Hi, I'd like you to design a hexacopter drone with landing gear that retracts in flight. Survey crews, police and small delivery operators want one that flies in any weather and takes whatever they hang under it. We'd build 40 a year. It should lift 6 kg, hover for 55 minutes with nothing hung on it, and work outdoors in rain from -20 to +45 °C. Run it on 22.2 V, as our customers own the chargers. Batteries must change by hand, with gloves on. The whole kit, with batteries and hand controller, has a budget of 9.15 kg.

Payloads come with hangers up to 30 mm long that close round two parallel 12 mm rods at 155 mm centres. Leave room under the rods for a box 240 mm wide and 250 mm tall, and give a camera there a clear view all round, level and downward, once the gear is up. It must survive touching down at 1 m/s with full load. Ready to fly it may be 1.75 m across the blades at most, and it has to come apart so that no piece is longer than 700 mm. A broken arm should be changed in the field in five minutes with hex keys, without soldering, and nobody should be able to fit one whose propeller turns the wrong way.

Build cost should stay under €9,000 with batteries and controller, and tooling under €10,000 in all. We have mills, lathes, a router, saws, a press brake, welding, a forming oven and printers for filament, resin and nylon powder. Outside we can get laser cutting, castings, mouldings, extrusions, springs, rubber, plating, anodising and circuit boards. We don't lay up carbon, and I don't want to start.

**Design reasoning**

## What the load and the flight time ask

Two 22.2 V, 22 Ah packs weigh 3.9 kg. I estimate 6.0 kg for the rest of the aircraft, so it flies at 9.9 kg empty-handed and 15.9 kg with payload. The bought hand controller adds about 0.55 kg to the kit.

- **Hover:** 9.9 kg is 97 N. On six 508 mm discs (1.22 m²), momentum theory gives 554 W. At an assumed 62 % overall efficiency that is 894 W, or 40 A.
- **Landing:** if legs and skids give 19 mm, stopping 15.9 kg from 1 m/s peaks at about 1,150 N (mv²/s + 2mg), or some 570 N a leg. The 19 mm is an assumption for the drop test.

## Rotor size against the 1.75 m limit

Neighbouring discs need a gap; I keep 25.5 mm.

| Propeller | Across blades | 55 min uses | Hover torque at 15.9 kg |
|---|---|---|---|
| 18 inch | 1,423 mm | 41 of 44 Ah | 0.53 N m |
| **20 inch** | **1,575 mm** | **37 of 44 Ah** | **0.59 N m** |
| 22 inch | 1,727 mm | 34 of 44 Ah | 0.65 N m |

The motor is good for 0.7 N m lasting. Eighteen inches leaves little battery reserve; 22 leaves little torque for gusts and needs longer arms. At the motor's peak of 1.2 N m and 6,200 rpm (779 W), a propeller of 70 % efficiency pulls about 53 N. Six give twice the full take-off weight. Torque follows thrust, so hover at 15.9 kg, 26 N a rotor, takes 1.2 × 26/53 = 0.59 N m.

## A closed hull without carbon

Flat plates under a loose cover would be simple, but then the frame and the rain cover are two structures. I make the skin do both jobs: two shells meet at a waist, with six stubs for the arms.

Injection moulds for parts nearly 400 mm across would use up the tooling money. Vacuum forming needs only plugs, so the shells are 1.6 mm polycarbonate. Printed liners join them and hold the arm sockets. Arm fairings, lid and legs are printed nylon, which needs no tooling.

| Pieces | Material | Process and what it asks |
|---|---|---|
| Upper and lower shell | PC | Formed over plugs, routed; the belly needs draft at the waist |
| Lid, legs, arm fairings, liners, wells, masts | PA12 | Powder printed; hollows need a way out for powder |
| Windows, lenses | Resin | Printed, supports on the hidden side |
| Battery deck, bulkheads | Phenolic laminate | Routed flat |
| Arm sockets, collars, skid tees, rockers, links | Aluminium 7075-T6 | Milled |
| Retract brackets, spar tips, rail clamps | Aluminium 6061-T6 | Milled |
| Payload plate, backing plates, cross strut | Aluminium 6061-T6 | Laser cut |
| Arm spars; skid tubes | 6061-T6; 7075-T6 | Sawn from drawn tube |
| Cranks; bushes | 42CrMo4; phosphor bronze | Turned |

## Arms that plug in, one way only

Folding arms would pack quickly, but a broken one still has wires through its hinge. Plug-in arms solve both problems. Each collar has a pilot 20 mm long that fills a socket in the core, with an O-ring at the face, a power and signal plug inside, and two M4 screws from below.

A 3 mm dowel stands in each half. On an arm of the wrong hand they meet tip to tip with the pilot 7 mm in; the contacts meet only at 14 mm.

Inside the printed fairing, a 25 × 25 × 1 mm tube carries the load. At the collar's mouth, 53 N × 316 mm over a section modulus of 697 mm³ is 24 MPa. The notch at the sled's screw hole, 92 mm out, makes it about 60 MPa there, against a fatigue strength of about 95 MPa. Stiffness matters more than strength here. The motor is bolted through a spacer to the tube's milled tip, so its screws don't clamp nylon.

The speed controller sits on an aluminium sled screwed to the tube's floor. Slots in the fairing let the propeller's wash reach the tube. The sled draws out through the collar.

## Legs that clear the camera and lock when down

Fixed legs stand in the picture. Two legs that swing outward by 65° raise the skid axis to 343 mm above the landing plane. All of the gear then lies above about 325 mm, while the payload clamps end at 310 mm.

A servo turns a 7.4 mm crank, and two links push a 14 mm lever on the leg.

- **Lifting:** a leg of at most 0.4 kg, taken as if it all sat at the skid, 363 mm out, needs 1.4 N m. The linkage passes on at most 0.53 of that, 0.75 N m. The servo is rated at 2 N m.
- **Landing:** 570 N × 151 mm is 86 N m at the pivot. With the links 13.6 mm from it, each takes 3.2 kN. The crank then lies just past dead centre and the links rest on stop pins, so this load bypasses the gears.
- **Pivot:** link and ground forces add to 6.0 kN, or 3.0 kN on each bronze bush. Over 6 × 8.1 mm that is 62 MPa.

The brackets try to tip the thin hull. A cross strut above and the payload plate below join left to right: 570 N × 189 mm, from skid to bulkhead, over 75 mm of height is 1.4 kN in each. The strut is pushed. If it were 22 mm wide, its free 151 mm would buckle at 1.5 kN with hinged ends, hardly more than the load. So it is 50 mm wide: that holds 3.4 kN even then, for 40 g more, and still fits between the battery straps.

The plate is aluminium because payload bending at landing is estimated at 110 MPa, too much for the laminate. Windows 38 mm long in the plate let hangers close round the rods, between the clamps.

## Power, wires and rain

The packs lie side by side under a hinged lid. A quarter-turn catch with finger lips beside it, pack handles and straps need no tool. The packs feed one board through ideal diodes, so one can't charge the other. Return valves let braking rotors feed energy back.

Each arm has its own feed plug. Autopilot and radio sit on a tray above the board. Satellite receivers stand on masts, with open sky above them.

A foam gasket seals the lid. A 40 mm fan breathes through baffled vents in the belly.

Motors, propellers, speed controllers, packs, autopilot, radio, servos and hand controller are bought.

## Building and servicing it

1. Bond wells, bulkheads, floor frame and liners into the lower shell; fit windows, masts and hatch frame to the upper.
2. Close the core, bond in the sockets, and bolt the retracts up from below.
3. Lower fan, board, tray, strut and deck through the hatch. They come out the same way.
4. Plug in the finished arms, then fit payload mount, legs, propellers, packs and lid.

## Check against the brief

| Target | Verdict |
|---|---|
| 6 kg payload | To be tested; thrust is about twice the weight by calculation |
| 55 min hover | To be tested; 37 of 44 Ah by calculation |
| 22.2 V | Met, six cells of 3.7 V; check that your customers' chargers suit the packs' plug and end voltage |
| Rain, -20 to +45 °C | To be tested; the wind it can hold against has still to be worked out |
| Gloved battery change | To be tested; no tools needed |
| Kit at 9.15 kg | **Missed**: estimated 10.45 kg, the price of aluminium and nylon. Smaller packs would cost flight time; can you accept the extra 1.3 kg? |
| 12 mm rods at 155 mm, 30 mm hangers | Met; the windows over the rods are 38 mm long |
| Box 240 × 250 mm | Met; about 270 mm between the legs, 310 mm under the clamps |
| Clear view, gear up | Met, level and downward |
| 1 m/s landing, full load | **Missed**: the leg's paddle has an estimated factor of 1.14, not 1.5, as said below |
| 1.75 m across blades | Met, 1,575 mm |
| No piece over 700 mm | Met; the skid is longest at 600 mm |
| Arm change in five minutes | To be timed; two screws, no soldering |
| No arm of the wrong hand | Met; the dowels block it |
| €9,000 build, €10,000 tooling | Not costed; formed shells, printed parts and sawn tube serve it, but only a priced parts and tooling list can show it |
| 40 a year | Not shown; no piece we make needs an injection mould, but the machine and bench hours for 240 arms and 40 hulls must be added up |

Weak spots of the first build, all still open:

- There is no damper. The leg's paddle is estimated at 37 MPa in a hard landing, against 42 MPa for the print across its layers. That is a factor of 1.14 where aircraft practice asks 1.5, and a snapped leg tips the aircraft over with its blades turning: the paddle needs thicker skins, which add weight, worked out for 28 MPa at the higher peak load that their stiffness brings, and for less at +45 °C, where nylon is weaker. So does the shank below it: 570 N × 75 mm over about 1,420 mm³ is 30 MPa even before that rise.
- On the formed hull the arms' bending mode is estimated near 30 Hz. The rotors pass through it as they spool up, so it needs a vibration test before its first flight, with the idle speed set above 1,800 rpm. If the arms still shake, the stub liners must be made stiffer.

The model that follows still has the thinner legs. Please don't release it for building until they are changed. The kit's weight waits only for your answer.

design.py (build123d, millimetres) builds the pieces and their assembly, and ends with product, the parts list, where each made piece names the folder of its shop programs. Its other words: bodies: what moves as one, the first standing still; joins: how the copies of a body hold; joints: a tree, each at 0 in the pose drawn; stops: copies that meet at the end of a range; loops: pins that close a linkage; followers: pushed along until they touch; springs: their two ends; cables: drawn only; order: each copy with the way it comes from, and how far; show: about six seconds of the product at work; beside: lies by the product; carries: the load of its use; yearly: how many are made in a year; spec: the ratings, loads, sizes and flows of such a product; drives: what moves each axis; tools: tool points with their payload; balances: it walks, flies, swims or balances. Part 1 of 4:

FILE: design.py
import math
from bisect import bisect
from functools import cache
from itertools import accumulate

from build123d import *


BOND = 0.15  # glue line
RUNNING, TUBE_PLAY = 0.04, 0.1  # play of machined running fits, and of seats for drawn tube
TIGHT, RETAINED = 0.02, 0.02  # how much a dowel's hole is reamed under to press, or over for retaining compound
M3_CLEAR, M4_CLEAR, M3_SUNK, INSERT_HOLE = 3.4, 4.5, 6.8, 4
CLINCH = {3: (4.2, 6.3, 1.5), 4: (5.4, 7.9, 2)}  # self-clinching nuts by thread: hole, body and height
PEG, PEG_PLAY, PEG_SLOT = 5, 0.3, 1  # printed pegs that locate bonded fittings; of a distant pair one lies in a slot

# Layout. Core and arms are dimensioned from the waist, the plane in which the two shells meet.
WAIST = 439
MOTOR_R, BAND_R = 533.5, 193
ARM_AZIMUTHS = (0, 60, 120, 180, 240, 300)  # rotors on even places turn anticlockwise
BLADE_ANGLES = (92, 147, 33, 99, 149, 35)

# Hull: a star-shaped waist, ridges as (radius, height), and loft sections as (spine radius, rim angle)
HULL_HOLLOW_R, HULL_FLARE, HULL_FULLNESS = 160, 5.13, 2.5
HULL_TOP = ((-60, 54), (0, 57), (60, 54), (100, 48.5), (130, 42), (160, 34), (190, 27.5), (215, 24))
HULL_BELLY = ((-40, 103.5), (0, 104), (40, 103.5), (65, 101.5), (90, 95), (120, 79), (145, 58), (165, 42), (190, 27.5), (215, 22))
HULL_SECTIONS = ((200, 6.1), (193, 7.2), (185, 8.6), (176, 10.2), (166, 12), (155, 13.8), (143, 15.8), (130, 17.7), (116, 19.6), (102, 21.2),
                 (88, 22.7), (74, 24), (60, 25.3), (46, 26.5), (33, 27.5), (21, 28.4), (11, 29.2), (4, 29.7), (0, 30))
BELLY_DRAFT = 0.05  # the share of its curve that the belly loses at the waist, so that it leaves the plug
SWELL_X, SWELL_LONG, SWELL_WIDE, SWELL_DEEP = 140, 52, 55, 13
SHELL_WALL = 1.6
LINING = -SHELL_WALL - BOND  # where bonded fittings meet the inside of the skin
LINER_WALL, LINER_LAP = 2.2, 9

# Lid, hatch, hinge and catch
LID_W, LID_L, LID_Y, LID_BOW, LID_CORNER, LID_PROUD, LID_GAP = 192, 232, 2, 8, 20, 1.2, 0.8
FRAME_LEDGE, FRAME_LAP, FRAME_WALL = 8, 6.5, 2.2
FRAME_TOP = -SHELL_WALL - 0.5  # under foam tape, which lets nylon and skin grow apart
GASKET_W, GASKET_T, GASKET_ROOM = 4, 4, 2.8  # the foam is drawn at its free thickness
GASKET_SEAT = LID_PROUD - SHELL_WALL - GASKET_ROOM
LID_RIB, LID_RIB_Z, LID_RIB_END = (10, 2), 37, 80  # its distance from the edge and its thickness; it ends above the packs
HINGE_Y, HINGE_Z, HINGE_X, HINGE_W, HINGE_R, HINGE_T, HINGE_TURN = 130, 28, 38, 16, 31, 6, 255
HINGE_PIN, HINGE_BARREL, HINGE_PAD, HINGE_KNURL = (4, 20), (6.5, 8), 36, 0.06  # a torque insert, and how far its knurls bite
LIP_X, LIP_W, LIP_REACH, LIP_LIFT = 36, 20, 5, 3.4  # finger lips beside the catch
LID_OPENS = 95
CATCH_Y, CATCH_REACH, CATCH_LIFT = -128, 21, 0.45
CATCH_STEM, CATCH_HOLE, CATCH_BOSS, CATCH_SPRING, CATCH_SEAL = 8, 8.5, 11, 2.5, (11.4, 0.7, 1)  # the spring as fitted; the seal across, fitted and free
CATCH_TURN, CATCH_FLATS, DETENT_D, DETENT_T, DETENT_RIB, DETENT_LUG = 90, 6.6, 15, 2, 0.7, (10.5, 15)  # the stop lug's radius and half angle
WINDOW_PATH, WINDOW_W = ((74, -121), (55, -134), (39, -152)), 9

# Masts: sections as (z, x, y, half thickness, half chord)
MAST_ROWS = ((26, 149, 1, 11, 21), (38, 150, 2, 8.5, 19), (47, 151, 6, 6.5, 17), (58, 153, 11, 6, 16), (67, 154, 15, 7, 17), (72, 155, 19, 11, 22))
MAST_SPIGOT, PUCK_AT, PUCK_D, PUCK_SEAM, DOME_H = (150, 2), (156, 31), 74, 77, 7.5
ANTENNA_FOOT, ANTENNA_WAY, ANTENNA_POST, ANTENNA_L = (117, 103), (0.12, 0.12, 1), 11, 117
SPIGOT_D = 9
MAST_FOOT, DOME_SCREW_R, DOME_SCREW_SEAT = (12.5, 23), 31, 6.2  # half axes of the flange; the screws' heads lie so far under the seam

# Nose camera, arming switch and belly vents
CAMERA_Y, CAMERA_Z, CAMERA_PORT, CAMERA_BARREL, CAMERA_TUBE = -134, -69, 34, 10, 17
CAMERA_HOLE_Y, CAMERA_HOLE = -128, 19
SWITCH_Y, SWITCH_HOLE, SWITCH_THREAD, SWITCH_L = 105, 7.5, (7, 0.75), 16  # the arming switch under the tail
PAYLOAD_SOCKET_Y, PAYLOAD_THREAD, PAYLOAD_SOCKET_L = 85, (16, 1.5), 12
VENT_Y, HOOD_W, HOOD_L, HOOD_Z, HOOD_T = 52, 80, 36, -108, 1.7
VENT_SLOT, VENT_PITCH, HOOD_PEG_X, PLENUM = (48, 6), 8.5, 33, (56, 41)

# Inside the core
DECK_Z, DECK_T, DECK_W, DECK_L, DECK_CORNER, DECK_HOLE = -30, 3, 175, 198, 14, 5
BULKHEAD_T, BULKHEAD_L, BULKHEAD_PORT, BULKHEAD_PEG = 2, 196, (42, -53), (17, -44)
LEDGE, LEDGE_T, LEDGE_L, LEDGE_Y, LEDGE_SCREW, DECK_SCREW_X = 15, 3, 24, 68, (7, 10), 83
STRUT_W, STRUT_T, STRUT_SCREW, STRUT_NOTCH = 50, 3, (82, 5.5), 22  # the screws lie outside the packs, in notches of the deck
PACK_W, PACK_L, PACK_H, PACK_X, PACK_PLAY = 74, 185, 62, 41, 1.5
PACK_HANDLE, STOP_H, STOP_SLOPE, STOP_PEG = (54, 16, 18.5), 9, 3, (81.7, 86, 3)
STRAP_W, STRAP_T, STRAP_Y, STRAP_SLOT = 20, 1.2, 38, 4
PACK_PLUG, PACK_PLUG_L, PACK_PLUG_AT = (26, 12, 2), 18, (17.5, -66)  # plug and socket lie on top of the pack
PACK_FUSE, FEED_PLUG = (14, 36, 10), (16, 8, 24)  # the feed plug is a mated Amass XT60 pair
BOARD_W, BOARD_L, BOARD_T, BOARD_Y, BOARD_Z = 120, 90, 2, 15, -90
POST_PITCH, STANDOFF_H, TRAY_T = (108, 78), 20, 2
FAN, FAN_PITCH, FAN_H, FAN_Z = 40, 32, 10, -92  # 40 mm fan pattern
AUTOPILOT_Y, RADIO_Y = 2, 43
# Wire pads of the power board as (x, y) of plus and of minus: those on -x are their mirror images
ARM_PADS = {0: ((54, 24), (54, 14)), 60: ((43, 39), (33, 39)), 300: ((43, -39), (33, -39))}
PACK_PADS = ((20, -39), (6, -39))
BOARD_PLUGS = {"autopilot": (14, 39), "radio": (54, 6), "servo": (54, -3), "fan": (54, -20)}  # on -x, the payload has the radio's and the fan's

# Arm joint: one flange on the core's socket and one on the arm's collar make the bright band
BAND_W, BAND_H, BAND_CORNER, FLANGE = 52, 55, 22, 3
PILOT, PILOT_L, PILOT_WALL, PILOT_PLATE, JOINT_LEAD = (41, 44, 16.5), 20, 1.3, 1.5, 0.4  # the collar's pilot fills the socket's bore
SOCKET_WALL, SOCKET_DEPTH, SOCKET_FLOOR, SOCKET_BAR = 1.5, PILOT_L + 0.3, 1.5, (17, 2.5)
ROOT_BOND = 0.4  # the glue line behind the collar's flange, which takes up the print's tolerance
JOINT_SCREWS, JOINT_KEEL, JOINT_SLOT = (-8.5, -16), (9, 6.5), 7.6  # two screws in tandem from below
KEY_DOWEL, KEY_L, KEY_X = 3, 20, 16
ARM_PLUG, ARM_PLUG_L, ARM_PLUG_Z = (21, 10, 3), 14, -12  # the contacts meet once the pilot is 14 deep
ORING_CORD, ORING_STEP = 1.5, (1.16, 2.1)

# Spar, and the sled in it that carries the speed controller
SPAR, SPAR_WALL, SPAR_CORNER, SPAR_Z, SPAR_END, SPAR_PLAY = 25, 1, 2.5, 5.25, 290, 0.3
SLEEVE_WALL, SLEEVE_L, SLED_WINDOW = 1.2, 22, (23, 20, 3.2)
TIP_W, TIP_PLUG_H, TIP_PLUG_L, TIP_CHANNEL, TIP_FLOOR, TIP_PIN = 24, 21, 16, (19.4, 314), 1.5, (282, -1.5, 3, 26)
TIP_SLOPE, TIP_T, TIP_REACH, TIP_HOLE = (296, 326), 6, 13, 15
SPREADER_W, SPREADER_T, SPREADER_BEND, SPREADER_TAB = 16, 1.5, 1.5, (27, 15, 2)
ESC_X, ESC_SIZE, SLED_SCREWS = 120, (44, 18, 9), (14, 92, 148)
ARM_VENT, ARM_VENTS = (22, 8), range(92, 205, 28)  # slots that open the spar's underside to the propeller's wash

# Arm, from the middle of the band: rows as (x, y0, y1, z0, z1, fullness)
MOTOR_X = MOTOR_R - BAND_R
ARM_ROWS = ((3, -26, 26, -27.5, 27.5, 2.5), (15, -22.8, 22.8, -23.5, 26, 2.5), (30, -20, 20, -19.5, 24.6, 2.6), (50, -17.5, 17.5, -15, 23.2, 2.8),
            (70, -16, 16, -12.5, 22.3, 3), (95, -15, 15, -11.5, 22, 3.3), (288, -15, 15, -11.5, 22, 3.3), (306, -15.3, 15.3, -8.5, 22, 3.3),
            (320, -17, 17, -0.5, 22.2, 3.3), (329, -18.5, 18.5, 6, 22.4, 3.3), (335, -19, 19, 8, 22.4, 3.3))
ARM_WALL, ROOT_WEB = 1, 1.5
POD_D, POD_BOTTOM, POD_TOP, POD_WALL = 46, 7, 24, 1.2
SEAT_D, SEAT_RIM, SEAT_BORE, SEAT_LUG, SEAT_PLAY = 31, (40, 0.8), 19.5, 1.5, (1.3, 0.2)  # the shell grows freely round it
GROMMET_X, GROMMET_HOLE, PHASE_D, PHASE_PITCH = 299, (17, 12), 2.4, 3.2
PHASE_PLUG_X, PHASE_PLUG = 253, (16, 8, 26)  # it draws out through the grommet's hole
LENS_X, LENS_Z, LENS_SIZE, LENS_DEPTH = MOTOR_X + 19.5, 15.5, (24, 14, 5), 8
LIGHT_BOARD = (20, 10, 1)

# Motor and propeller, from the motor's underside
MOTOR_Z = POD_TOP + SEAT_PLAY[1] + SEAT_RIM[1]
MOTOR_D, MOTOR_H, MOTOR_BOLT_CIRCLE, MOTOR_SHAFT = 46, 34, 25, 5  # 4 x M3 on 25 is the 40-series motor pattern
STATOR_D, STATOR_Z, STATOR_H, TEETH, MAGNETS, MOTOR_BEARING_Z = 40, 11, 15, 18, 24, (2, 22)
HUB_D, HUB_T, HUB_PILOT, HUB_PITCH, CLAMP_T = 24, 4, 4, 12, 2.5  # 2 x M3 at 12 is the T-Motor propeller pattern
# Blade of 20 x 6.2 inches: rows as (radius, chord, pitch angle, thickness, lead of the mid-chord)
BLADE_ROWS = ((9, 13, 0, 3, 0), (20, 18, 10, 3.2, 0), (36, 27, 20, 3.2, 0), (55, 40, 23, 3, 1), (78, 47, 20, 2.8, 2), (110, 44, 14.5, 2.4, 0),
              (150, 38, 10.5, 2, -1), (190, 31, 8, 1.6, 0), (225, 24, 6.5, 1.3, 0), (245, 19, 6, 1.1, -1), (254, 11, 6, 0.9, -2))

# Retract, from the leg's pivot: x outward, z up
PIVOT_X, PIVOT_Z, PIVOT_PIN, LEG_SWING = 127, 345.5, 6, 65
BRACKET_IN, BRACKET_OUT, BRACKET_TOP, BRACKET_FOOT, BRACKET_W, CHEEK = -33, 16, 54.5, -12, 40, 6
BRACKET_EAR, BRACKET_RELIEF, BRACKET_FLOORS = 25, 5.5, ((-28, 0), (-19, -30))  # the top web's ear, and the rooms between the cheeks
BRACKET_WINDOW, BRACKET_EYES, BRACKET_EYE = (22, 32, 18), (-7, 11), 15  # lightening holes in the back and the top
BRACKET_BOLTS, BOLT_WAY, FOOT_BOLT, FOOT_THREAD = ((-22, 0), (20, -16), (20, 16)), 13, (-26, 12), 8.5
SERVO_AT, SERVO_W, SERVO_TOP, SERVO_L, SERVO_BOLT, SERVO_SQUARE = (-15, 26.5), 20, 24, 35, (7, 17), 5
# A landing at 1 m/s puts 570 N on a leg and 3.2 kN into each of its two links; both their pins are borne at both ends
CRANK, OVER_CENTRE, LEVER, LEVER_ANGLE, LINK_PIN, LINK_W, LINK_T = 7.4, 3, 14, 42, 5, 9, 5
CRANK_PIN_L, LINK_PIN_L, OIL_HOLE, CRANK_EYE = 36, 26, 3.5, (6.6, 5)
CRANK_JOURNAL, CRANK_BUSH, CRANK_PLAY, STOP_PIN, STOP_ALONG = 22, 25, 0.06, 3, 9
PIVOT_BUSH, BUSH_FLANGE, BUSH_TIGHT, BUSH_PLAY = (8, 11, 7), 1.1, 0.04, 0.06  # outside, flange and length; pressing takes a third of the play
ROCKER_W, ROCKER_HUB, ROCKER_EYE, LEVER_W = 25.6, 7, (-1, -15, 8), 17
TONGUE_T, TONGUE_L, TONGUE_LEAN, LEG_SCREWS, LEG_BOSS = 8, 44, 9.5, (18, 36), 12.5
WELL_WALL, WELL_CEILING, WELL_FLANGE, WELL_PLAY, WELL_GROMMET = 2, 3, 8, 0.5, 9
BACKING_T, BACKING_W, BACKING_EDGE = 3, 24, 6.5  # its width between the nuts, and its margin round them
FAIRING_W, FAIRING_NOSE = 24, -70

# Leg, from the skid's axis: rows as (x up the leg, y0, y1, z0 inward, z1 outward, fullness)
SKID_X, SKID_Z, LEG_LEAN = 278, 15, 21.5
LEG_ROWS = ((15, -8, 8, -8, 11, 3), (24, -8.3, 8.3, -11.5, 13.5, 3), (37, -8.5, 8.5, -19, 15, 3), (200, -8.5, 8.5, -19, 15, 3), (228, -12, 12, -18.5, 15, 3),
            (250, -24, 24, -18, 12, 3), (270, -36, 36, -18.5, 7.5, 3.2), (295, -44, 44, -20, 1.5, 3.4), (322, -45, 45, -23.5, -4.5, 3.5), (333, -42, 42, -24.5, -6.5, 3.5))
LEG_WALL, LEG_DRAIN = 2.6, 3  # the drain lies in the inner edge, at the lowest point of the hollow
LEG_SOCKET, LEG_WEB, LEG_WEB_MOUTH = (ROCKER_W + 8, 40), 84, (14, 8)  # the block round the tongue, and the reach and forked end of the two webs below it
SKID_D, SKID_WALL, SKID_L = 12, 1, 600
TEE_D, TEE_L, TEE_BODY, TEE_EAR, TEE_SLIT, TEE_SCREW = 17, 52, 22, 4.5, 1, (6, -13)
TEE_SPIGOT, TEE_SPIGOT_Z, TEE_PIN_X = (42, 9, 12), 2, 33
FOOT, RING = (30, 26, 26, 18), (27, 10, 22, 20)  # buffer diameter, length, flange diameter, buffer bore
HUB_FLANGE, BUFFER_STRETCH, RING_Y = 1.5, 0.6, 27
LEG_BAND_X, LEG_BAND_L, LEG_MID_Z, BRACE_TOP, BRACE_FOOT = 118, 14, -2, 21, (14, 165)
BRACE_D, BRACE_WALL, EYE_T, EYE_R, EYE_NECK, EAR_T = 8, 1, 4, 4.5, 11, 2.5

# Payload mount: 12 mm rails at the usual 155 mm centres
PAYLOAD_PLATE, RAIL_PITCH, RAIL_D, RAIL_WALL, RAIL_L, RAIL_DROP = (216, 64, 3), 155, 12, 1.5, 112, 8
RAIL_WINDOW = (27, 38, 4)  # lets a hanger go round the rail between its clamps
RAIL_CLAMP_Y, RAIL_CLAMP_T, RAIL_CLAMP_W, RAIL_CLAMP_PITCH, CLAMP_WING, CLAMP_EAR = 26, 10, 16, 22, 5, (5, -10)

CONTROLLER_AT, CONTROLLER_SIZE, SCREEN, SCREEN_Z, STICK_AT = (-278, -338), (256, 28, 120), (160, 80), 76, (99, 100)


# ---------------------------------------------------------------- smooth bodies

LOW = (Align.CENTER, Align.CENTER, Align.MIN)
HIGH = (Align.CENTER, Align.CENTER, Align.MAX)


def polar(radius, angle, centre=(0, 0)):
    return (centre[0] + radius * math.cos(math.radians(angle)), centre[1] + radius * math.sin(math.radians(angle)))


def spaced(points, count):
    """Points at even steps along a fine polyline, and the step."""
    run = [0, *accumulate(map(math.dist, points, points[1:]))]
    spots = [(bisect(run, s := run[-1] * k / count) - 1, s) for k in range(1, count)]
    inner = [tuple(a + (b - a) * (s - run[i]) / (run[i + 1] - run[i]) for a, b in zip(points[i], points[i + 1])) for i, s in spots]
    return [points[0], *inner, points[-1]], run[-1] / count


@cache
def curve(rows):
    """A smooth function through rows of (x, value)."""
    spline = Edge.make_spline([(x, v) for x, v in rows], parameters=[x for x, _ in rows]).geom_adaptor()
    return lambda x: spline.Value(x).Y()


def section(x, y0, y1, z0, z1, fullness):
    """A closed outline across X. Fullness: 2 is an ellipse, 3 full, 6 nearly square."""
    edges = []
    for side in (1, -1):
        turns = [k * math.pi / 200 for k in range(201)]
        fine = [(x, (y0 + y1) / 2 + (y1 - y0) / 2 * math.copysign(abs(math.cos(t)) ** (2 / fullness), math.cos(t)),
                 (z0 + z1) / 2 + side * (z1 - z0) / 2 * round(math.sin(t), 12) ** (2 / fullness)) for t in turns]
        points, step = spaced(fine, 12)
        edges.append(Edge.make_spline(points, [(0, 0, side * step), (0, 0, -side * step)], parameters=list(range(13)), scale=False))
    return Wire(edges)


def eased(rows, x):
    """The row at x, on curves that pass through the given rows and never overshoot them."""
    rates = [[(v - u) / (b[0] - a[0]) for u, v in zip(a, b)] for a, b in zip(rows, rows[1:])]
    slopes = [rates[0], *([2 * p * q / (p + q) if p * q > 0 else 0 for p, q in zip(a, b)] for a, b in zip(rates, rates[1:])), rates[-1]]
    k = min(max(bisect([r[0] for r in rows], x) - 1, 0), len(rows) - 2)
    h = rows[k + 1][0] - rows[k][0]
    t = (x - rows[k][0]) / h
    return [(1 + 2 * t) * (1 - t) ** 2 * a + t * (1 - t) ** 2 * h * p + t * t * (3 - 2 * t) * b + t * t * (t - 1) * h * q
            for a, b, p, q in zip(rows[k], rows[k + 1], slopes[k], slopes[k + 1])]


@cache
def limb(rows, wall=0.0, span=None, count=30):
    """A smooth solid along X through rows (x, y0, y1, z0, z1, fullness); with wall, the room inside it over span."""
    start, end = span or (rows[0][0], rows[-1][0])
    wires = []
    for k in range(count):
        x = start + (end - start) * k / (count - 1)
        row, ahead = eased(rows, x), eased(rows, x + 0.1)
        inset = [wall * math.hypot(1, (b - a) / 0.1) for a, b in zip(row, ahead)]
        wires.append(section(x, row[1] + inset[1], row[2] - inset[2], row[3] + inset[3], row[4] - inset[4], row[5]))
    return Solid.make_loft(wires)


def hull_width(x, y):
    """0 on the ridge of an arm stub, 1 on the star-shaped waist line."""
    return (math.hypot(x, y) / HULL_HOLLOW_R) ** HULL_FLARE * abs(math.sin(3 * math.atan2(y, x)))


def hull_ridge(x, y, side):
    """The height (side 1) or depth (side -1) of the hull's ridge at this radius; the belly swells over the retracts."""
    if side > 0:
        return curve(HULL_TOP)(math.hypot(x, y))
    swell = max(1 - ((abs(x) - SWELL_X) / SWELL_LONG) ** 2 - (y / SWELL_WIDE) ** 2, 0)
    return curve(HULL_BELLY)(math.hypot(x, y)) + SWELL_DEEP * swell ** 2


def hull_profile(side):
    """Where the hull's curve starts at the waist, and its height from there to the ridge."""
    start = BELLY_DRAFT if side < 0 else 0
    return start, (1 + start ** HULL_FULLNESS) ** (1 / HULL_FULLNESS) - start


def hull_point(x, y, side=1):
    start, full = hull_profile(side)
    share = (max(1 - hull_width(x, y) ** HULL_FULLNESS, 0) + start ** HULL_FULLNESS) ** (1 / HULL_FULLNESS) - start
    return (x, y, side * hull_ridge(x, y, side) * share / full)


def hull_normal(x, y, z, side=1):
    start, full = hull_profile(side)

    def level(x, y, z):
        return hull_width(x, y) ** HULL_FULLNESS + (start + full * abs(z) / hull_ridge(x, y, side)) ** HULL_FULLNESS

    d = 0.01
    return Vector(level(x + d, y, z) - level(x - d, y, z), level(x, y + d, z) - level(x, y - d, z), level(x, y, z + d) - level(x, y, z - d)).normalized()


def hull_level(x, y, side, out):
    """The height over (x, y) of the skin grown by out."""
    point = hull_point(x, y, side)
    return point[2] + out / hull_normal(*point, side).Z


@cache
def hull_rib(spine, rim, side, flat):
    """Points from the waist at rim up to the ridge over spine, each with the way in which it grows; flat keeps that way in the rib's plane."""
    shares = [round(math.cos(k * math.pi / 160), 12) ** (2 / HULL_FULLNESS) for k in range(1, 81)]
    points, step = spaced([(*rim, 0), *(hull_point(*(a + (b - a) * f for a, b in zip(spine, rim)), side) for f in shares)], 12)
    across, rib = (Vector(rim) - Vector(spine)).normalized(), []
    for point in points:
        normal = hull_normal(*point, side)
        way = across * normal.dot(across) + Vector(0, 0, normal.Z) if flat else normal
        rib.append((Vector(point), way / way.dot(normal)))
    return rib, step


@cache
def hull_sector(azimuth, out):
    """One sixth of the skin and its mouth: a loft through rings that fold from the stub's mouth to the hollows between the arms."""
    rings = []
    for k, (spine, angle) in enumerate(HULL_SECTIONS):
        radius = HULL_HOLLOW_R / math.sin(math.radians(3 * angle)) ** (1 / HULL_FLARE)
        foot, ring = polar(spine if k else radius * math.cos(math.radians(angle)), azimuth), []
        for side, hand in ((1, 1), (1, -1), (-1, -1), (-1, 1)):
            rib, step = hull_rib(foot, polar(radius, azimuth + hand * angle), side, k == 0)
            points = [point + way * out for point, way in rib]
            lead = (points[-1] * 3 - points[-2] * 4 + points[-3]) / 2
            ring.append(Edge.make_spline(points, [(0, 0, side * step), lead], parameters=list(range(13)), scale=False))
        rings.append(ring)
    faces = Shell.make_loft([Wire(ring) for ring in rings]).faces()
    return {side: ([f for f in faces if f.position_at(0.5, 0.5).Z * side >= 0], [e for e in rings[0] if (e @ 1).Z * side >= 0]) for side in (1, 0, -1)}


@cache
def hull(side, out=0.0):
    """The solid core above (side 1) or below (-1) the waist, or all of it (0), grown by out; its stubs run past the bands."""
    faces, waist = [], []
    for azimuth in ARM_AZIMUTHS:
        pattern = 60 if azimuth % 180 else 0
        sheets, mouth = hull_sector(pattern, out)[side]
        sill = [Edge.make_line(mouth[0] @ 0, mouth[1] @ 0)] if side else []
        turn = Rot(0, 0, azimuth - pattern)
        faces += [turn * f for f in (*sheets, Face(Wire(mouth + sill)))]
        waist += [turn * e for e in (*sill, *(e for f in sheets for e in f.edges() if abs((e @ 0.5).Z) < 1e-4))]
    return Solid(Shell(faces + [Face(Wire(waist))] if side else faces))


def skin(side, inner, outer, tool):
    """The layer of the hull between two depths, as far as it lies in tool."""
    return (hull(side, outer) & tool) - hull(side, inner)


def prism(sketch, z0, z1):
    return Compound([Solid.extrude(Pos(0, 0, z0) * face, (0, 0, z1 - z0)) for face in sketch.faces()])


def place(origin=(0, 0, 0), z=(0, 0, 1), x=None):
    return Plane(origin, x_dir=x or ((1, 0, 0) if tuple(z) == (0, 0, 1) else None), z_dir=z).location


def pair(*places):
    """The places on the +x side, then their twins on the -x side."""
    def over(v):
        return (-v.X, v.Y, v.Z)
    return [*places, *(place(over(p.origin), over(p.z_dir), over(p.x_dir)) for p in map(Plane, places))]


def on_hull(x, y, along, side=1):
    point = hull_point(x, y, side)
    normal = hull_normal(*point, side)
    return place(point, normal, normal.cross(Vector(along)).cross(normal))


# ---------------------------------------------------------------- derived places

STUB_END = BAND_R - FLANGE
CATCH_SEAT = on_hull(0, CATCH_Y, (0, 1, 0))
SWITCH_SEAT = on_hull(0, SWITCH_Y, (1, 0, 0), -1)
PAYLOAD_SEAT = on_hull(0, PAYLOAD_SOCKET_Y, (1, 0, 0), -1)
WINDOW_SEAT = on_hull(*WINDOW_PATH[1], Vector(WINDOW_PATH[0]) - Vector(WINDOW_PATH[2]))
ANTENNA_SEAT = place(hull_point(*ANTENNA_FOOT), ANTENNA_WAY)
POSTS = [(sx * POST_PITCH[0] / 2, sy * POST_PITCH[1] / 2) for sx in (-1, 1) for sy in (-1, 1)]
DECK_SCREWS = [(sx * DECK_SCREW_X, sy * LEDGE_Y) for sx in (-1, 1) for sy in (-1, 1)]
STRUT_SCREWS = [(sx * STRUT_SCREW[0], sy * STRUT_SCREW[1]) for sx in (1, -1) for sy in (-1, 1)]
LEDGE_SCREWS = [(sy * LEDGE_Y + s * LEDGE_SCREW[0], DECK_Z - LEDGE_SCREW[1]) for sy in (-1, 1) for s in (-1, 1)]
BULKHEAD_PEGS = [(s * BULKHEAD_PEG[0], BULKHEAD_PEG[1]) for s in (-1, 1)]
STOP_PEGS = [(sx * STOP_PEG[0], sy * STOP_PEG[1]) for sy in (-1, 1) for sx in (-1, 0, 1)]
HOOD_PEGS = [(sx * HOOD_PEG_X, sy * VENT_Y) for sy in (1, -1) for sx in (-1, 1)]
DOME_SCREWS = [polar(DOME_SCREW_R, a) for a in (45, 135, 225, 315)]
BACKING_NUTS = [(STRUT_SCREW[0] - PIVOT_X, s * STRUT_SCREW[1]) for s in (-1, 1)]
MOTOR_BOLTS = [polar(MOTOR_BOLT_CIRCLE / 2, a) for a in (45, 135, 225, 315)]
SERVO_SCREWS = [(SERVO_AT[0] + s * SERVO_BOLT[0], SERVO_AT[1] + SERVO_BOLT[1]) for s in (1, -1)]
PLATE_SCREWS = [(sx * (PIVOT_X + FOOT_BOLT[0]), sy * FOOT_BOLT[1]) for sx in (1, -1) for sy in (1, -1)]
CLAMP_SCREWS = [((sx * RAIL_PITCH + s * RAIL_CLAMP_PITCH) / 2, sy * RAIL_CLAMP_Y) for sx in (1, -1) for sy in (1, -1) for s in (1, -1)]
SOCKET_L = SOCKET_DEPTH + SOCKET_FLOOR
SPAR_ROOT, SPAR_FLOOR = FLANGE - ROOT_BOND, SPAR_Z - SPAR / 2 + SPAR_WALL
TIP_PLUG_W = SPAR - 2 * SPAR_WALL - 2 * BOND
TIP_TOP = SPAR_Z + TIP_PLUG_W / 2
SPREADER_Z, SPREADER_X = SPAR_FLOOR + SPREADER_T, -PILOT_PLATE - 0.3 - SPREADER_T
SPREADER_END = SLED_SCREWS[-1] + CLINCH[3][1]
CATCH_GROOVE = -CATCH_BOSS - DETENT_T - CATCH_SPRING
TRAY_Z = BOARD_Z + BOARD_T + STANDOFF_H
DECK_TOP = DECK_Z + DECK_T
PACK_TOP = DECK_TOP + PACK_H
PIVOT_DROP = PIVOT_Z - WAIST
WELL_TOP = PIVOT_DROP + BRACKET_TOP + WELL_CEILING
BULKHEAD_X = PIVOT_X + BRACKET_IN - WELL_PLAY - WELL_WALL - BOND - BULKHEAD_T
SERVO_LEAD_AT = (PIVOT_X + SERVO_AT[0], FAIRING_NOSE - 3)
LEVER_PIN = polar(LEVER, LEVER_ANGLE)
CRANK_ANGLE = math.degrees(math.atan2(LEVER_PIN[1] - SERVO_AT[1], LEVER_PIN[0] - SERVO_AT[0])) + OVER_CENTRE
CRANK_PIN = polar(CRANK, CRANK_ANGLE, SERVO_AT)
LINK = math.dist(CRANK_PIN, LEVER_PIN)
RAISED_PIN = Vector(polar(LEVER, LEVER_ANGLE + LEG_SWING)) - Vector(SERVO_AT)
CRANK_SWING = int(CRANK_ANGLE - 0.5 - math.degrees(math.atan2(RAISED_PIN.Y, RAISED_PIN.X)
                                                   - math.acos((CRANK ** 2 + RAISED_PIN.length ** 2 - LINK ** 2) / (2 * CRANK * RAISED_PIN.length))))
LINK_ANGLE = math.degrees(math.atan2(LEVER_PIN[1] - CRANK_PIN[1], LEVER_PIN[0] - CRANK_PIN[0]))
STOP_AT = polar((LINK_W + STOP_PIN) / 2, LINK_ANGLE + 90, polar(STOP_ALONG, LINK_ANGLE, CRANK_PIN))
LEG_UP, LEG_OUT = Vector(0, 0, 1).rotate(Axis.Y, -LEG_LEAN), Vector(1, 0, 0).rotate(Axis.Y, -LEG_LEAN)
LEG_SEAT = place((SKID_X, 0, SKID_Z), LEG_OUT, LEG_UP)
TONGUE_SEAT = Pos(LEG_ROWS[-1][0], 0, (LEG_ROWS[-1][3] + LEG_ROWS[-1][4]) / 2) * Rot(0, TONGUE_LEAN, 0)
BRACE_ENDS = [(LEG_SEAT * Pos(x, -y, LEG_MID_Z)).position for x, y in ((LEG_BAND_X, BRACE_TOP), BRACE_FOOT)]
BRACE_L = round((BRACE_ENDS[1] - BRACE_ENDS[0]).length - 2 * EYE_NECK - BOND)


# ---------------------------------------------------------------- outlines that several pieces share

def lid_outline(grow=0.0):
    """Straight sides and bowed ends."""
    half_w, half_l = LID_W / 2 + grow, LID_L / 2 + grow
    with BuildSketch() as outline:
        with BuildLine():
            for s in (1, -1):
                ThreePointArc((-half_w, LID_Y + s * (half_l - LID_BOW)), (0, LID_Y + s * half_l), (half_w, LID_Y + s * (half_l - LID_BOW)))
                Line((s * half_w, LID_Y - half_l + LID_BOW), (s * half_w, LID_Y + half_l - LID_BOW))
        make_face()
        fillet(outline.vertices(), LID_CORNER + grow)
    return outline.sketch


def frame_outline(inner):
    """The lap under the rim of the hatch, with pads for catch and hinge; inside, it follows the lid grown by inner."""
    with BuildSketch() as outline:
        add(lid_outline(FRAME_LAP))
        with Locations((0, CATCH_Y + 4), (HINGE_X, HINGE_Y - 4), (-HINGE_X, HINGE_Y - 4)):
            RectangleRounded(HINGE_PAD, 24, 5)
        add(lid_outline(inner), mode=Mode.SUBTRACT)
    return outline.sketch


def window_outline(width):
    with BuildSketch() as outline:
        rear, middle, front = map(Vector, WINDOW_PATH)
        SlotArc(Wire([Edge.make_tangent_arc(middle, rear - front, rear), Edge.make_tangent_arc(middle, front - rear, front)]), width)
    return outline.sketch


def well_outline(grow=0.0):
    """Room for the bracket, and in front of it for the servo's fairing."""
    with BuildSketch() as outline:
        with Locations((PIVOT_X + (BRACKET_IN + BRACKET_EAR) / 2, 0)):
            RectangleRounded(BRACKET_EAR - BRACKET_IN + 2 * grow, BRACKET_W + 2 * grow, 1.6 * grow)
        with Locations((PIVOT_X + SERVO_AT[0], FAIRING_NOSE / 2)):
            SlotCenterToCenter(-FAIRING_NOSE, FAIRING_W + 2 * grow, rotation=90)
    return outline.sketch


def upper_openings():
    """Hatch, status windows, and holes for masts and antenna feet."""
    with BuildSketch() as openings:
        add(window_outline(WINDOW_W + 2 * BOND))
        with Locations(MAST_SPIGOT, ANTENNA_FOOT):
            Circle(SPIGOT_D / 2 + BOND)
        mirror(about=Plane.YZ)
        add(lid_outline(LID_GAP))
    return openings.sketch


def joint_slot(grow=0.0):
    """Room for the heads of an arm's two screws, under the stub that lies along X."""
    with BuildSketch() as slot:
        with Locations((BAND_R + sum(JOINT_SCREWS) / 2, 0)):
            SlotCenterToCenter(JOINT_SCREWS[0] - JOINT_SCREWS[1], JOINT_SLOT + 2 * grow)
    return slot.sketch


def lower_openings():
    """Retract wells, camera port, vent slots, and holes for the hoods' pegs and the arms' screws."""
    with BuildSketch() as openings:
        add(well_outline(WELL_PLAY + WELL_WALL + BOND))
        mirror(about=Plane.YZ)
        with Locations((0, CAMERA_HOLE_Y)):
            Circle(CAMERA_HOLE / 2)
        with Locations((0, VENT_Y), (0, -VENT_Y)), GridLocations(0, VENT_PITCH, 1, 3):
            SlotOverall(*VENT_SLOT)
        with Locations(*HOOD_PEGS):
            Circle((PEG + PEG_PLAY) / 2)
        with PolarLocations(0, len(ARM_AZIMUTHS)):
            add(joint_slot())
    return openings.sketch


def pilot_outline(grow=0.0):
    """The bore of an arm's socket, grown."""
    with BuildSketch() as outline:
        RectangleRounded(PILOT[0] + 2 * grow, PILOT[1] + 2 * grow, PILOT[2] + grow)
    return outline.sketch


def spar_outline(grow=0.0):
    """The spar's section about the axis of the arm's joint, grown."""
    with BuildSketch() as outline:
        with Locations((0, SPAR_Z)):
            RectangleRounded(SPAR + 2 * grow, SPAR + 2 * grow, SPAR_CORNER + grow)
    return outline.sketch


def deck_outline():
    with BuildSketch() as outline:
        RectangleRounded(DECK_W, DECK_L, DECK_CORNER)
    return outline.sketch


def sector(inner, outer, start, end):
    """A part of a ring, between two angles."""
    with BuildSketch() as part:
        Polygon((0, 0), polar(2 * outer, start), polar(2 * outer, end), align=None)
        Circle(outer, mode=Mode.INTERSECT)
        Circle(inner, mode=Mode.SUBTRACT)
    return part.sketch


def detent_rib():
    """A ridge along X, on z = 0, with flanks at 45 degrees."""
    with BuildPart() as rib:
        with BuildSketch(Plane.YZ):
            Polygon((-DETENT_RIB, 0), (DETENT_RIB, 0), (0, DETENT_RIB), align=None)
        extrude(amount=DETENT_D, both=True)
    return rib.part


def stub_ends():
    with BuildSketch() as outline:
        RegularPolygon(STUB_END, 6, major_radius=False, rotation=30)
    return outline.sketch


# ---------------------------------------------------------------- core

def make_upper_shell():
    with BuildPart() as shell:
        add(skin(1, -SHELL_WALL, 0, prism(stub_ends() - upper_openings(), BOND, 70)))
        with Locations(CATCH_SEAT):
            Cylinder(CATCH_HOLE / 2, 10, mode=Mode.SUBTRACT)
    return shell.part


def make_lower_shell():
    with BuildPart() as shell:
        add(skin(-1, -SHELL_WALL, 0, prism(stub_ends() - lower_openings(), -120, -BOND)))
        with Locations(SWITCH_SEAT):
            Cylinder(SWITCH_HOLE / 2, 10, mode=Mode.SUBTRACT)
        with Locations(PAYLOAD_SEAT):
            Cylinder(PAYLOAD_THREAD[0] / 2 + BOND, 10, mode=Mode.SUBTRACT)
    return shell.part


def make_lid():
    """A dome with a rib along its front and sides, which presses the gasket evenly, and a finger lip at each side of the catch."""
    with BuildSketch() as rib:
        add(lid_outline(-LID_RIB[0]))
        add(lid_outline(-sum(LID_RIB)), mode=Mode.SUBTRACT)
        split(bisect_by=Plane.XZ.offset(-LID_RIB_END))
    with BuildPart() as lid:
        add(skin(1, LID_PROUD - SHELL_WALL, LID_PROUD, prism(lid_outline(), 20, 70)))
        add(prism(rib.sketch, LID_RIB_Z, 70) & hull(1, BOND))
        for side in (1, -1):
            edge = Plane(on_hull(side * LIP_X, LID_Y - LID_L / 2 + LID_BOW * (2 * LIP_X / LID_W) ** 2, (0, -1, 0)))
            with BuildSketch(Plane(edge.origin, edge.x_dir, -edge.y_dir)):
                Polygon((-10, 0.4), (-1.5, 0.4), (0.5, LIP_LIFT), (LIP_REACH, LIP_LIFT), (LIP_REACH, LIP_LIFT + 1.4), (0, LIP_LIFT + 1.4), align=None)
            extrude(amount=LIP_W / 2, both=True)
    return lid.part


def make_lid_gasket():
    with BuildPart() as gasket:
        add(skin(1, GASKET_SEAT, GASKET_SEAT + GASKET_T, prism(lid_outline(-1.5) - lid_outline(-1.5 - GASKET_W), 20, 70)))
    return gasket.part


def make_frame_tape():
    with BuildPart() as tape:
        add(skin(1, FRAME_TOP, -SHELL_WALL, prism(frame_outline(LID_GAP), 20, 70)))
        with Locations(CATCH_SEAT):
            Cylinder(CATCH_HOLE / 2, 10, mode=Mode.SUBTRACT)
    return tape.part


def make_hatch_frame():
    """A sunken ledge for the gasket, taped under the rim of the hatch, with the hinge's lugs and the catch's boss, its notches and stops."""
    eye, (lug_r, lug_half) = HINGE_BARREL[0] / 2 + 2.25, DETENT_LUG
    boss = Plane(CATCH_SEAT).offset(-CATCH_BOSS)
    with BuildPart() as fittings:
        with BuildSketch(Plane.YZ.offset(HINGE_X - HINGE_W / 2 - 0.3)):
            with Locations((HINGE_Y, HINGE_Z)):
                Circle(eye)
            Polygon((HINGE_Y + eye, HINGE_Z), (HINGE_Y + eye, 55), (HINGE_Y - 10, 55), (HINGE_Y - 10, 40), (HINGE_Y - eye, HINGE_Z), align=None)
            with Locations((HINGE_Y, HINGE_Z)):
                Circle(HINGE_BARREL[0] / 2, mode=Mode.SUBTRACT)
        extrude(amount=-HINGE_BARREL[1])
        mirror(about=Plane.YZ)
        with Locations(boss):
            Cylinder(DETENT_D / 2, CATCH_BOSS + 2, align=LOW)
            with PolarLocations(0, 2, 0, 2 * CATCH_TURN):
                add(detent_rib(), mode=Mode.SUBTRACT)
        for side in (1, -1):
            ends = [180 + side * (CATCH_TURN / 2 + lug_half + more) for more in (0, 25)]
            extrude(boss.offset(1.5) * sector(DETENT_D / 2 - 1, lug_r, *sorted(ends)), amount=3)
            extrude(boss.offset(1.5) * sector(DETENT_D / 2 + 0.4, lug_r, *sorted(ends)), amount=-1.5 - DETENT_T)
    with BuildPart() as frame:
        add(prism(frame_outline(-FRAME_LEDGE), 20, 70) - hull(1, GASKET_SEAT - FRAME_WALL))
        add(fittings.part)
        add(hull(1, FRAME_TOP), mode=Mode.INTERSECT)
        add(prism(lid_outline(LID_GAP), 20, 70) - hull(1, GASKET_SEAT), mode=Mode.SUBTRACT)
        with Locations(CATCH_SEAT):
            Cylinder(CATCH_STEM / 2 + BOND, 30, mode=Mode.SUBTRACT)
    return frame.part


def make_lid_hinge():
    """Two swan necks on a ribbed pad; their straight legs stop on the frame with the lid past upright."""
    centre, under = (HINGE_Y, HINGE_Z), LID_PROUD - SHELL_WALL - BOND
    with BuildSketch(Plane.YZ) as neck:
        SlotArc(Edge.make_three_point_arc(*(polar(HINGE_R, a, centre) for a in (135, 200, HINGE_TURN))), HINGE_T)
        SlotCenterPoint(polar(HINGE_R / 2, HINGE_TURN, centre), centre, HINGE_T)
        with Locations(centre):
            Circle(HINGE_PIN[0] / 2 + 2.2)
            Circle(HINGE_PIN[0] / 2, mode=Mode.SUBTRACT)
    with BuildSketch() as pad:
        with Locations((0, HINGE_Y - HINGE_R + 1)):
            RectangleRounded(2 * HINGE_X + HINGE_W + 8, 13, 3)
        with Locations((0, HINGE_Y - HINGE_R - 2)):
            RectangleRounded(LID_W - 2 * sum(LID_RIB) - 4, 8, 3)
    with BuildPart() as hinge:
        add(prism(pad.sketch, 30, 70) - hull(1, under - 2))
        with Locations((0, HINGE_Y - HINGE_R - 1, LID_RIB_Z)):
            Box(LID_W - 2 * sum(LID_RIB) - 10, LID_RIB[1], 20, align=LOW)
        for side in (1, -1):
            extrude(Pos(side * HINGE_X, 0, 0) * neck.sketch, amount=HINGE_W / 2, both=True)
        add(hull(0, under), mode=Mode.INTERSECT)
    return hinge.part


def make_catch():
    """A turn button; X points over the lid."""
    with BuildPart() as catch:
        with BuildSketch(Plane.XY.offset(CATCH_LIFT)):
            Polygon((-14, 0), (4, -11), (CATCH_REACH, -4), (CATCH_REACH, 4), (4, 11), align=None)
            fillet(vertices(), 3)
        extrude(amount=3)
        chamfer(catch.edges().group_by(Axis.Z)[-1], 1)
        chamfer(catch.edges().group_by(Axis.Z)[0], 2.4, 1.5, reference=catch.faces().sort_by(Axis.Z)[0])  # rides up onto the lid, and draws it down
        with BuildSketch(Plane.XZ):
            Polygon((-9, 2), (CATCH_REACH - 2, 2), (CATCH_REACH - 2, 8), (CATCH_REACH - 6, 9), align=None)
        extrude(amount=2.5, both=True)
        with Locations((0, 0, BOND)):
            Cylinder(CATCH_SEAL[0] / 2 + 1, 1, align=LOW)
        Cylinder(CATCH_SEAL[0] / 2, CATCH_SEAL[1], align=LOW, mode=Mode.SUBTRACT)
        with Locations((0, 0, 1)):
            Cylinder(CATCH_STEM / 2, 4 - CATCH_GROOVE, align=HIGH)
        chamfer(catch.edges().sort_by(Axis.Z)[0], 0.5)
        with Locations((0, 0, 1.5 - CATCH_BOSS)), GridLocations(CATCH_FLATS + 2, 0, 2, 1):
            Box(2, CATCH_STEM, 15, align=HIGH, mode=Mode.SUBTRACT)  # flats that turn the detent
        with BuildSketch(Plane.XY.offset(CATCH_GROOVE + 0.05)):
            Circle(CATCH_STEM)
            Circle(3, mode=Mode.SUBTRACT)  # DIN 6799 groove
        extrude(amount=-0.8, mode=Mode.SUBTRACT)
    return catch.part


def make_catch_detent():
    """Slides on the catch's flats. The wave spring presses its ridge into the boss's notches at shut and open, where its lug meets the stops."""
    lug_r, lug_half = DETENT_LUG
    with BuildPart() as detent:
        add(detent_rib())
        Cylinder(DETENT_D / 2 - 0.2, 2 * DETENT_T, mode=Mode.INTERSECT)
        Cylinder(DETENT_D / 2, DETENT_T, align=HIGH)
        extrude(sector(DETENT_D / 2 - 1, lug_r, *(180 - CATCH_TURN / 2 + s * lug_half for s in (-1, 1))), amount=-DETENT_T)
        with BuildSketch():
            Circle(CATCH_STEM / 2 + BOND)
            Rectangle(CATCH_FLATS + 2 * BOND, DETENT_D, mode=Mode.INTERSECT)
        extrude(amount=-DETENT_T, mode=Mode.SUBTRACT)
        Cylinder(CATCH_STEM / 2 + 0.3, DETENT_T, align=LOW, mode=Mode.SUBTRACT)
    return detent.part


@cache
def make_right_status_window():
    """A light guide that fills its slot and stands proud of the skin; two posts carry the light board."""
    with BuildPart() as posts:
        with Locations(WINDOW_SEAT * Pos(0, 0, -1)), GridLocations(LIGHT_BOARD[0] + 0.4, 0, 2, 1):
            Box(2.4, 8, 4, align=HIGH)
    plug = prism(window_outline(WINDOW_W), 5, 60)
    with BuildPart() as window:
        add(skin(1, -SHELL_WALL, LID_PROUD, plug))
        add(posts.part & plug)
    return window.part


def make_left_status_window():
    return mirror(make_right_status_window(), Plane.YZ)


def stub_liner(azimuth):
    """Lines the mouth of a stub over the whole length of the socket; its wings are the lap strips of the waist seam. X runs along the arm."""
    turn, mouth = Rot(0, 0, -azimuth), BAND_R - SOCKET_L
    with BuildPart() as blank:
        with BuildSketch():
            Polygon(polar(140, -29.8), polar(200, -29.8), (STUB_END, -40), (STUB_END, 40), polar(200, 29.8), polar(140, 29.8), align=None)
        extrude(amount=LINER_LAP, both=True)
        with Locations(((mouth + STUB_END) / 2, 0, 0)):
            Box(STUB_END - mouth, 100, 100)
    with BuildPart() as hollow:
        add(turn * hull(0, LINING - LINER_WALL) & Solid.make_box(STUB_END - LINER_LAP, 300, 120, Plane((0, -150, -60))))
        extrude(Plane.YZ.offset(mouth) * pilot_outline(SOCKET_WALL + LINER_WALL), amount=SOCKET_L, mode=Mode.SUBTRACT)
        with Locations((mouth + SOCKET_L / 2, 0, 0)):
            Box(SOCKET_L, JOINT_SLOT + 2 * LINER_WALL, 100, mode=Mode.SUBTRACT)  # ribs above and below
            Box(SOCKET_L, 100, LINER_WALL, mode=Mode.SUBTRACT)
    with BuildPart() as liner:
        add(blank.part & turn * hull(0, LINING))
        add(hollow.part, mode=Mode.SUBTRACT)
        extrude(Plane.YZ.offset(mouth - 1) * pilot_outline(SOCKET_WALL + BOND), amount=SOCKET_L, mode=Mode.SUBTRACT)
        extrude(joint_slot(), amount=-60, mode=Mode.SUBTRACT)
    return liner.part


def make_stub_liner():
    return stub_liner(60)


def make_side_liner():
    """For the two stubs over the retracts, where the belly swells."""
    return stub_liner(0)


@cache
def make_right_mast():
    with BuildSketch() as foot:
        with Locations(MAST_SPIGOT):
            Ellipse(*MAST_FOOT)
    with BuildPart() as mast:
        for z, x, y, half_thick, half_chord in MAST_ROWS:
            with BuildSketch(Plane((x, y, z), x_dir=(0, 1, 0))):
                Ellipse(half_chord, half_thick)
        loft()
        add(prism(foot.sketch, MAST_ROWS[0][0], 50) & hull(1, LID_PROUD))
        add(hull(1, BOND), mode=Mode.SUBTRACT)
        with Locations((*MAST_SPIGOT, 30)):
            Cylinder(SPIGOT_D / 2, 10, align=LOW)
        with BuildSketch(Plane((*PUCK_AT, PUCK_SEAM), x_dir=(1, 0, 0), z_dir=(0, -1, 0))):
            r = PUCK_D / 2
            Polygon((0, -7), (r - 9, -6.5), (r - 1, -4), (r, -2.5), (r, 0), (r - 1.6, 0), (r - 1.6, 2), (r - 3, 2), (r - 3, -2.5), (0, -2.5), align=None)
        revolve(axis=Axis((*PUCK_AT, 0), (0, 0, 1)))
        with Locations((*PUCK_AT, PUCK_SEAM - DOME_SCREW_SEAT)), Locations(*DOME_SCREWS):
            Cylinder(2.6, 2, align=LOW)
            Cylinder(2.6, 2, align=HIGH, mode=Mode.SUBTRACT)
            Cylinder(1.25, DOME_SCREW_SEAT, align=LOW, mode=Mode.SUBTRACT)
        for z, x, y, *_ in ((29, *MAST_SPIGOT), (41, *MAST_SPIGOT), (PUCK_SEAM, *MAST_ROWS[-1][1:])):
            with BuildSketch(Plane((x, y, z), x_dir=(1, 0, 0))):
                Circle(3)
        loft(ruled=True, mode=Mode.SUBTRACT)
    return mast.part

def make_left_mast():
    return mirror(make_right_mast(), Plane.YZ)


def make_satellite_dome():
    with BuildPart() as dome:
        for wall, mode in ((0, Mode.ADD), (1.4, Mode.SUBTRACT)):
            with BuildSketch(Plane.XZ) as profile:
                r, h = PUCK_D / 2 - wall, DOME_H - wall
                with BuildLine():
                    Polyline((0, h), (0, 0), (r, 0), (r, h - 1.5))
                    TangentArc((0, h), (r, h - 1.5), tangent=(1, 0))
                make_face()
                fillet(profile.vertices().sort_by_distance((r, h, 0))[0], 3 - wall)
            revolve(axis=Axis.Z, mode=mode)
        with Locations((0, 0, -2.5)), Locations(*DOME_SCREWS):
            Cylinder(2.6, DOME_H + 0.5, align=LOW)
            Cylinder(0.85, DOME_H - 0.8, align=LOW, mode=Mode.SUBTRACT)
    return dome.part


@cache
def make_right_antenna_foot():
    with BuildPart() as foot:
        with Locations(ANTENNA_SEAT * Pos(0, 0, ANTENNA_POST)):
            Cone(10, 6, ANTENNA_POST + 12, align=HIGH)
        add(hull(1, BOND), mode=Mode.SUBTRACT)
        split(bisect_by=Plane.XY.offset(ANTENNA_SEAT.position.Z - 7))
        with Locations(ANTENNA_SEAT.position + Vector(0, 0, 5)):
            Cylinder(SPIGOT_D / 2, 14, align=HIGH)
        with Locations(ANTENNA_SEAT * Pos(0, 0, ANTENNA_POST)):
            Cylinder(3.25, 8, align=HIGH, mode=Mode.SUBTRACT)  # SMA bulkhead socket
            Cylinder(2, 30, align=HIGH, mode=Mode.SUBTRACT)
    return foot.part


def make_left_antenna_foot():
    return mirror(make_right_antenna_foot(), Plane.YZ)


def make_camera_bezel():
    axis = Plane((0, CAMERA_Y, CAMERA_Z), z_dir=(0, 1, 0))
    with BuildPart() as bezel:
        add(skin(-1, BOND, 1.3, Solid.make_cylinder(CAMERA_PORT / 2, 70, axis.offset(-30))))
        with Locations(axis):
            Cylinder(CAMERA_BARREL / 2 + 1.5, CAMERA_TUBE, align=LOW)
            Cylinder(CAMERA_BARREL / 2 + BOND, 60, mode=Mode.SUBTRACT)
    return bezel.part


def make_vent_hood():
    """A baffle on posts under the vent slots, open all round. Its pegs go through the belly into the floor frame."""
    with BuildPart() as hood:
        with BuildSketch(Plane((0, VENT_Y, HOOD_Z))):
            RectangleRounded(HOOD_W, HOOD_L, 3)
        extrude(amount=HOOD_T)
        with Locations((0, 0, HOOD_Z)), Locations(*HOOD_PEGS[:2]):
            Cylinder(PEG / 2 + 1.5, 15, align=LOW)
        with Locations((0, VENT_Y, HOOD_Z)), GridLocations(HOOD_W - 8, HOOD_L - 8, 2, 2):
            Cylinder(3.2, 15, align=LOW)
        add(hull(-1, BOND), mode=Mode.SUBTRACT)
        with Locations((0, 0, HOOD_Z)), Locations(*HOOD_PEGS[:2]):
            Cylinder(PEG / 2, 11.5, align=LOW)
        chamfer(hood.edges().group_by(Axis.Z)[-1], 0.5)
    return hood.part


@cache
def make_right_retract_well():
    """Closes the hull over the retract. Its walls and flange are bonded into the belly, its inner wall to the bulkhead, which sits on two pegs."""
    with BuildSketch() as flange:
        add(well_outline(WELL_PLAY + WELL_WALL + WELL_FLANGE))
        split(bisect_by=Plane.YZ.offset(PIVOT_X + SERVO_AT[0] - (FAIRING_W + WELL_WALL) / 2 - WELL_PLAY))
    with BuildPart() as well:
        add(prism(well_outline(WELL_PLAY + WELL_WALL), -110, WELL_TOP) & hull(-1))
        add(skin(-1, LINING - LINER_WALL, LINING, prism(flange.sketch, -110, WELL_TOP - 1)))
        add(prism(well_outline(WELL_PLAY), -110, WELL_TOP - WELL_CEILING), mode=Mode.SUBTRACT)
        with Locations((PIVOT_X, 0, WELL_TOP)), Locations(*BRACKET_BOLTS):
            Cylinder(M4_CLEAR / 2, 8, mode=Mode.SUBTRACT)
        with Locations((*SERVO_LEAD_AT, WELL_TOP)):
            Cylinder(WELL_GROMMET / 2, 8, mode=Mode.SUBTRACT)
        with Locations(Plane.YZ.offset(BULKHEAD_X)), Locations(*BULKHEAD_PEGS):
            Cylinder(PEG / 2, BULKHEAD_T + 1, align=LOW)
    return well.part


def make_left_retract_well():
    return mirror(make_right_retract_well(), Plane.YZ)


def make_bulkhead():
    """Stands on the belly beside a retract well. X runs fore and aft, Y up."""
    def foot(y):
        return (y, hull_level(BULKHEAD_X + BULKHEAD_T, y, -1, LINING - 0.05))

    half = BULKHEAD_L / 2
    with BuildPart() as bulkhead:
        with BuildSketch():
            with BuildLine():
                for k in range(-4, 4, 2):
                    ThreePointArc(*(foot(half * (k + step) / 4) for step in range(3)))
                Polyline(foot(-half), (-half, DECK_Z), (half, DECK_Z), foot(half))
            make_face()
            with Locations(BULKHEAD_PORT, (-BULKHEAD_PORT[0], BULKHEAD_PORT[1])):
                SlotOverall(30, 24, mode=Mode.SUBTRACT)
            with Locations((0, DECK_Z)):
                RectangleRounded(BACKING_W + 5, 2 * (DECK_Z - WELL_TOP) + 0.6, 2.1, mode=Mode.SUBTRACT)  # for the backing plate's tongue
            with Locations(*BULKHEAD_PEGS):
                Circle((PEG + PEG_PLAY) / 2, mode=Mode.SUBTRACT)
            with Locations(*LEDGE_SCREWS):
                Circle(M3_CLEAR / 2, mode=Mode.SUBTRACT)
            with Locations((0, -62)):
                Circle(16, mode=Mode.SUBTRACT)
        extrude(amount=BULKHEAD_T)
    return bulkhead.part


def make_deck_ledge():
    """A length of angle along Z, its corner at the origin."""
    with BuildPart() as ledge:
        with BuildSketch():
            Polygon((0, 0), (LEDGE, 0), (LEDGE, LEDGE_T), (LEDGE_T, LEDGE_T), (LEDGE_T, LEDGE), (0, LEDGE), align=None)
        extrude(amount=LEDGE_L / 2, both=True)
        with Locations((BULKHEAD_X - DECK_SCREW_X, 0, 0)):
            Cylinder(2, 10, rotation=(90, 0, 0), mode=Mode.SUBTRACT)
        with Locations(*((0, LEDGE_SCREW[1], s * LEDGE_SCREW[0]) for s in (1, -1))):
            Cylinder(1.5, 10, rotation=(0, 90, 0), mode=Mode.SUBTRACT)
    return ledge.part


def make_cross_strut():
    """Joins the retracts' backing plates under the deck. With the payload plate below, it takes the legs' moments off the hull."""
    with BuildPart() as strut:
        with BuildSketch():
            RectangleRounded(DECK_W, STRUT_W, 3)
            with Locations(*STRUT_SCREWS):
                Circle(M4_CLEAR / 2, mode=Mode.SUBTRACT)
        extrude(amount=STRUT_T)
    return strut.part


def make_battery_deck():
    """It lifts out through the hatch."""
    with BuildPart() as deck:
        with BuildSketch():
            add(deck_outline())
            with Locations(*DECK_SCREWS):
                Circle(DECK_HOLE / 2, mode=Mode.SUBTRACT)
            with Locations(*STOP_PEGS):
                Circle((STOP_PEG[2] + PEG_PLAY) / 2, mode=Mode.SUBTRACT)
            with GridLocations(DECK_W, 0, 2, 1):
                RectangleRounded(DECK_W - 2 * STRUT_SCREW[0] + 10, STRUT_NOTCH, 3, mode=Mode.SUBTRACT)  # for the strut's screws
            with GridLocations(2 * PACK_X + PACK_W + STRAP_SLOT, 2 * STRAP_Y, 2, 2):
                SlotCenterToCenter(STRAP_W, STRAP_SLOT, rotation=90, mode=Mode.SUBTRACT)
            with GridLocations(0, 2 * STRAP_Y, 1, 2):
                RectangleRounded(2 * PACK_X - PACK_W, STRAP_W + STRAP_SLOT, STRAP_SLOT / 2, mode=Mode.SUBTRACT)
            with GridLocations(2 * PACK_X, LEDGE_Y, 2, 3):
                RectangleRounded(54, 34, 8, mode=Mode.SUBTRACT)
        extrude(amount=DECK_T)
    return deck.part


def make_battery_stop():
    """The front stop for both packs, with a tongue between them and one at each side. All slope, so that a pack slides into its bay."""
    end, inner, outer = -PACK_L / 2 - PACK_PLAY, PACK_X - PACK_W / 2 - PACK_PLAY, PACK_X + PACK_W / 2 + PACK_PLAY
    upright, back = STOP_H - 2 * STOP_SLOPE, STOP_SLOPE + 1.2
    with BuildPart() as stop:
        with BuildSketch(Plane.YZ):
            Polygon((end, 0), (end, upright), (end - STOP_SLOPE, STOP_H), (end - back, STOP_H), (end - back, 0), align=None)
        extrude(amount=outer + back, both=True)
        with BuildSketch(Plane.XZ.offset(back - end)):
            Polygon((0, 0), (inner, 0), (inner, upright), (0.5, STOP_H), (0, STOP_H), align=None)
            Polygon((outer, 0), (outer + back, 0), (outer + back, STOP_H), (outer + STOP_SLOPE, STOP_H), (outer, upright), align=None)
            mirror(about=Plane.YZ)
        extrude(amount=-16)
        extrude(deck_outline(), amount=STOP_H, mode=Mode.INTERSECT)
        with Locations(*STOP_PEGS[:3]):
            Cylinder(STOP_PEG[2] / 2, DECK_T - 0.5, align=HIGH)
    return stop.part
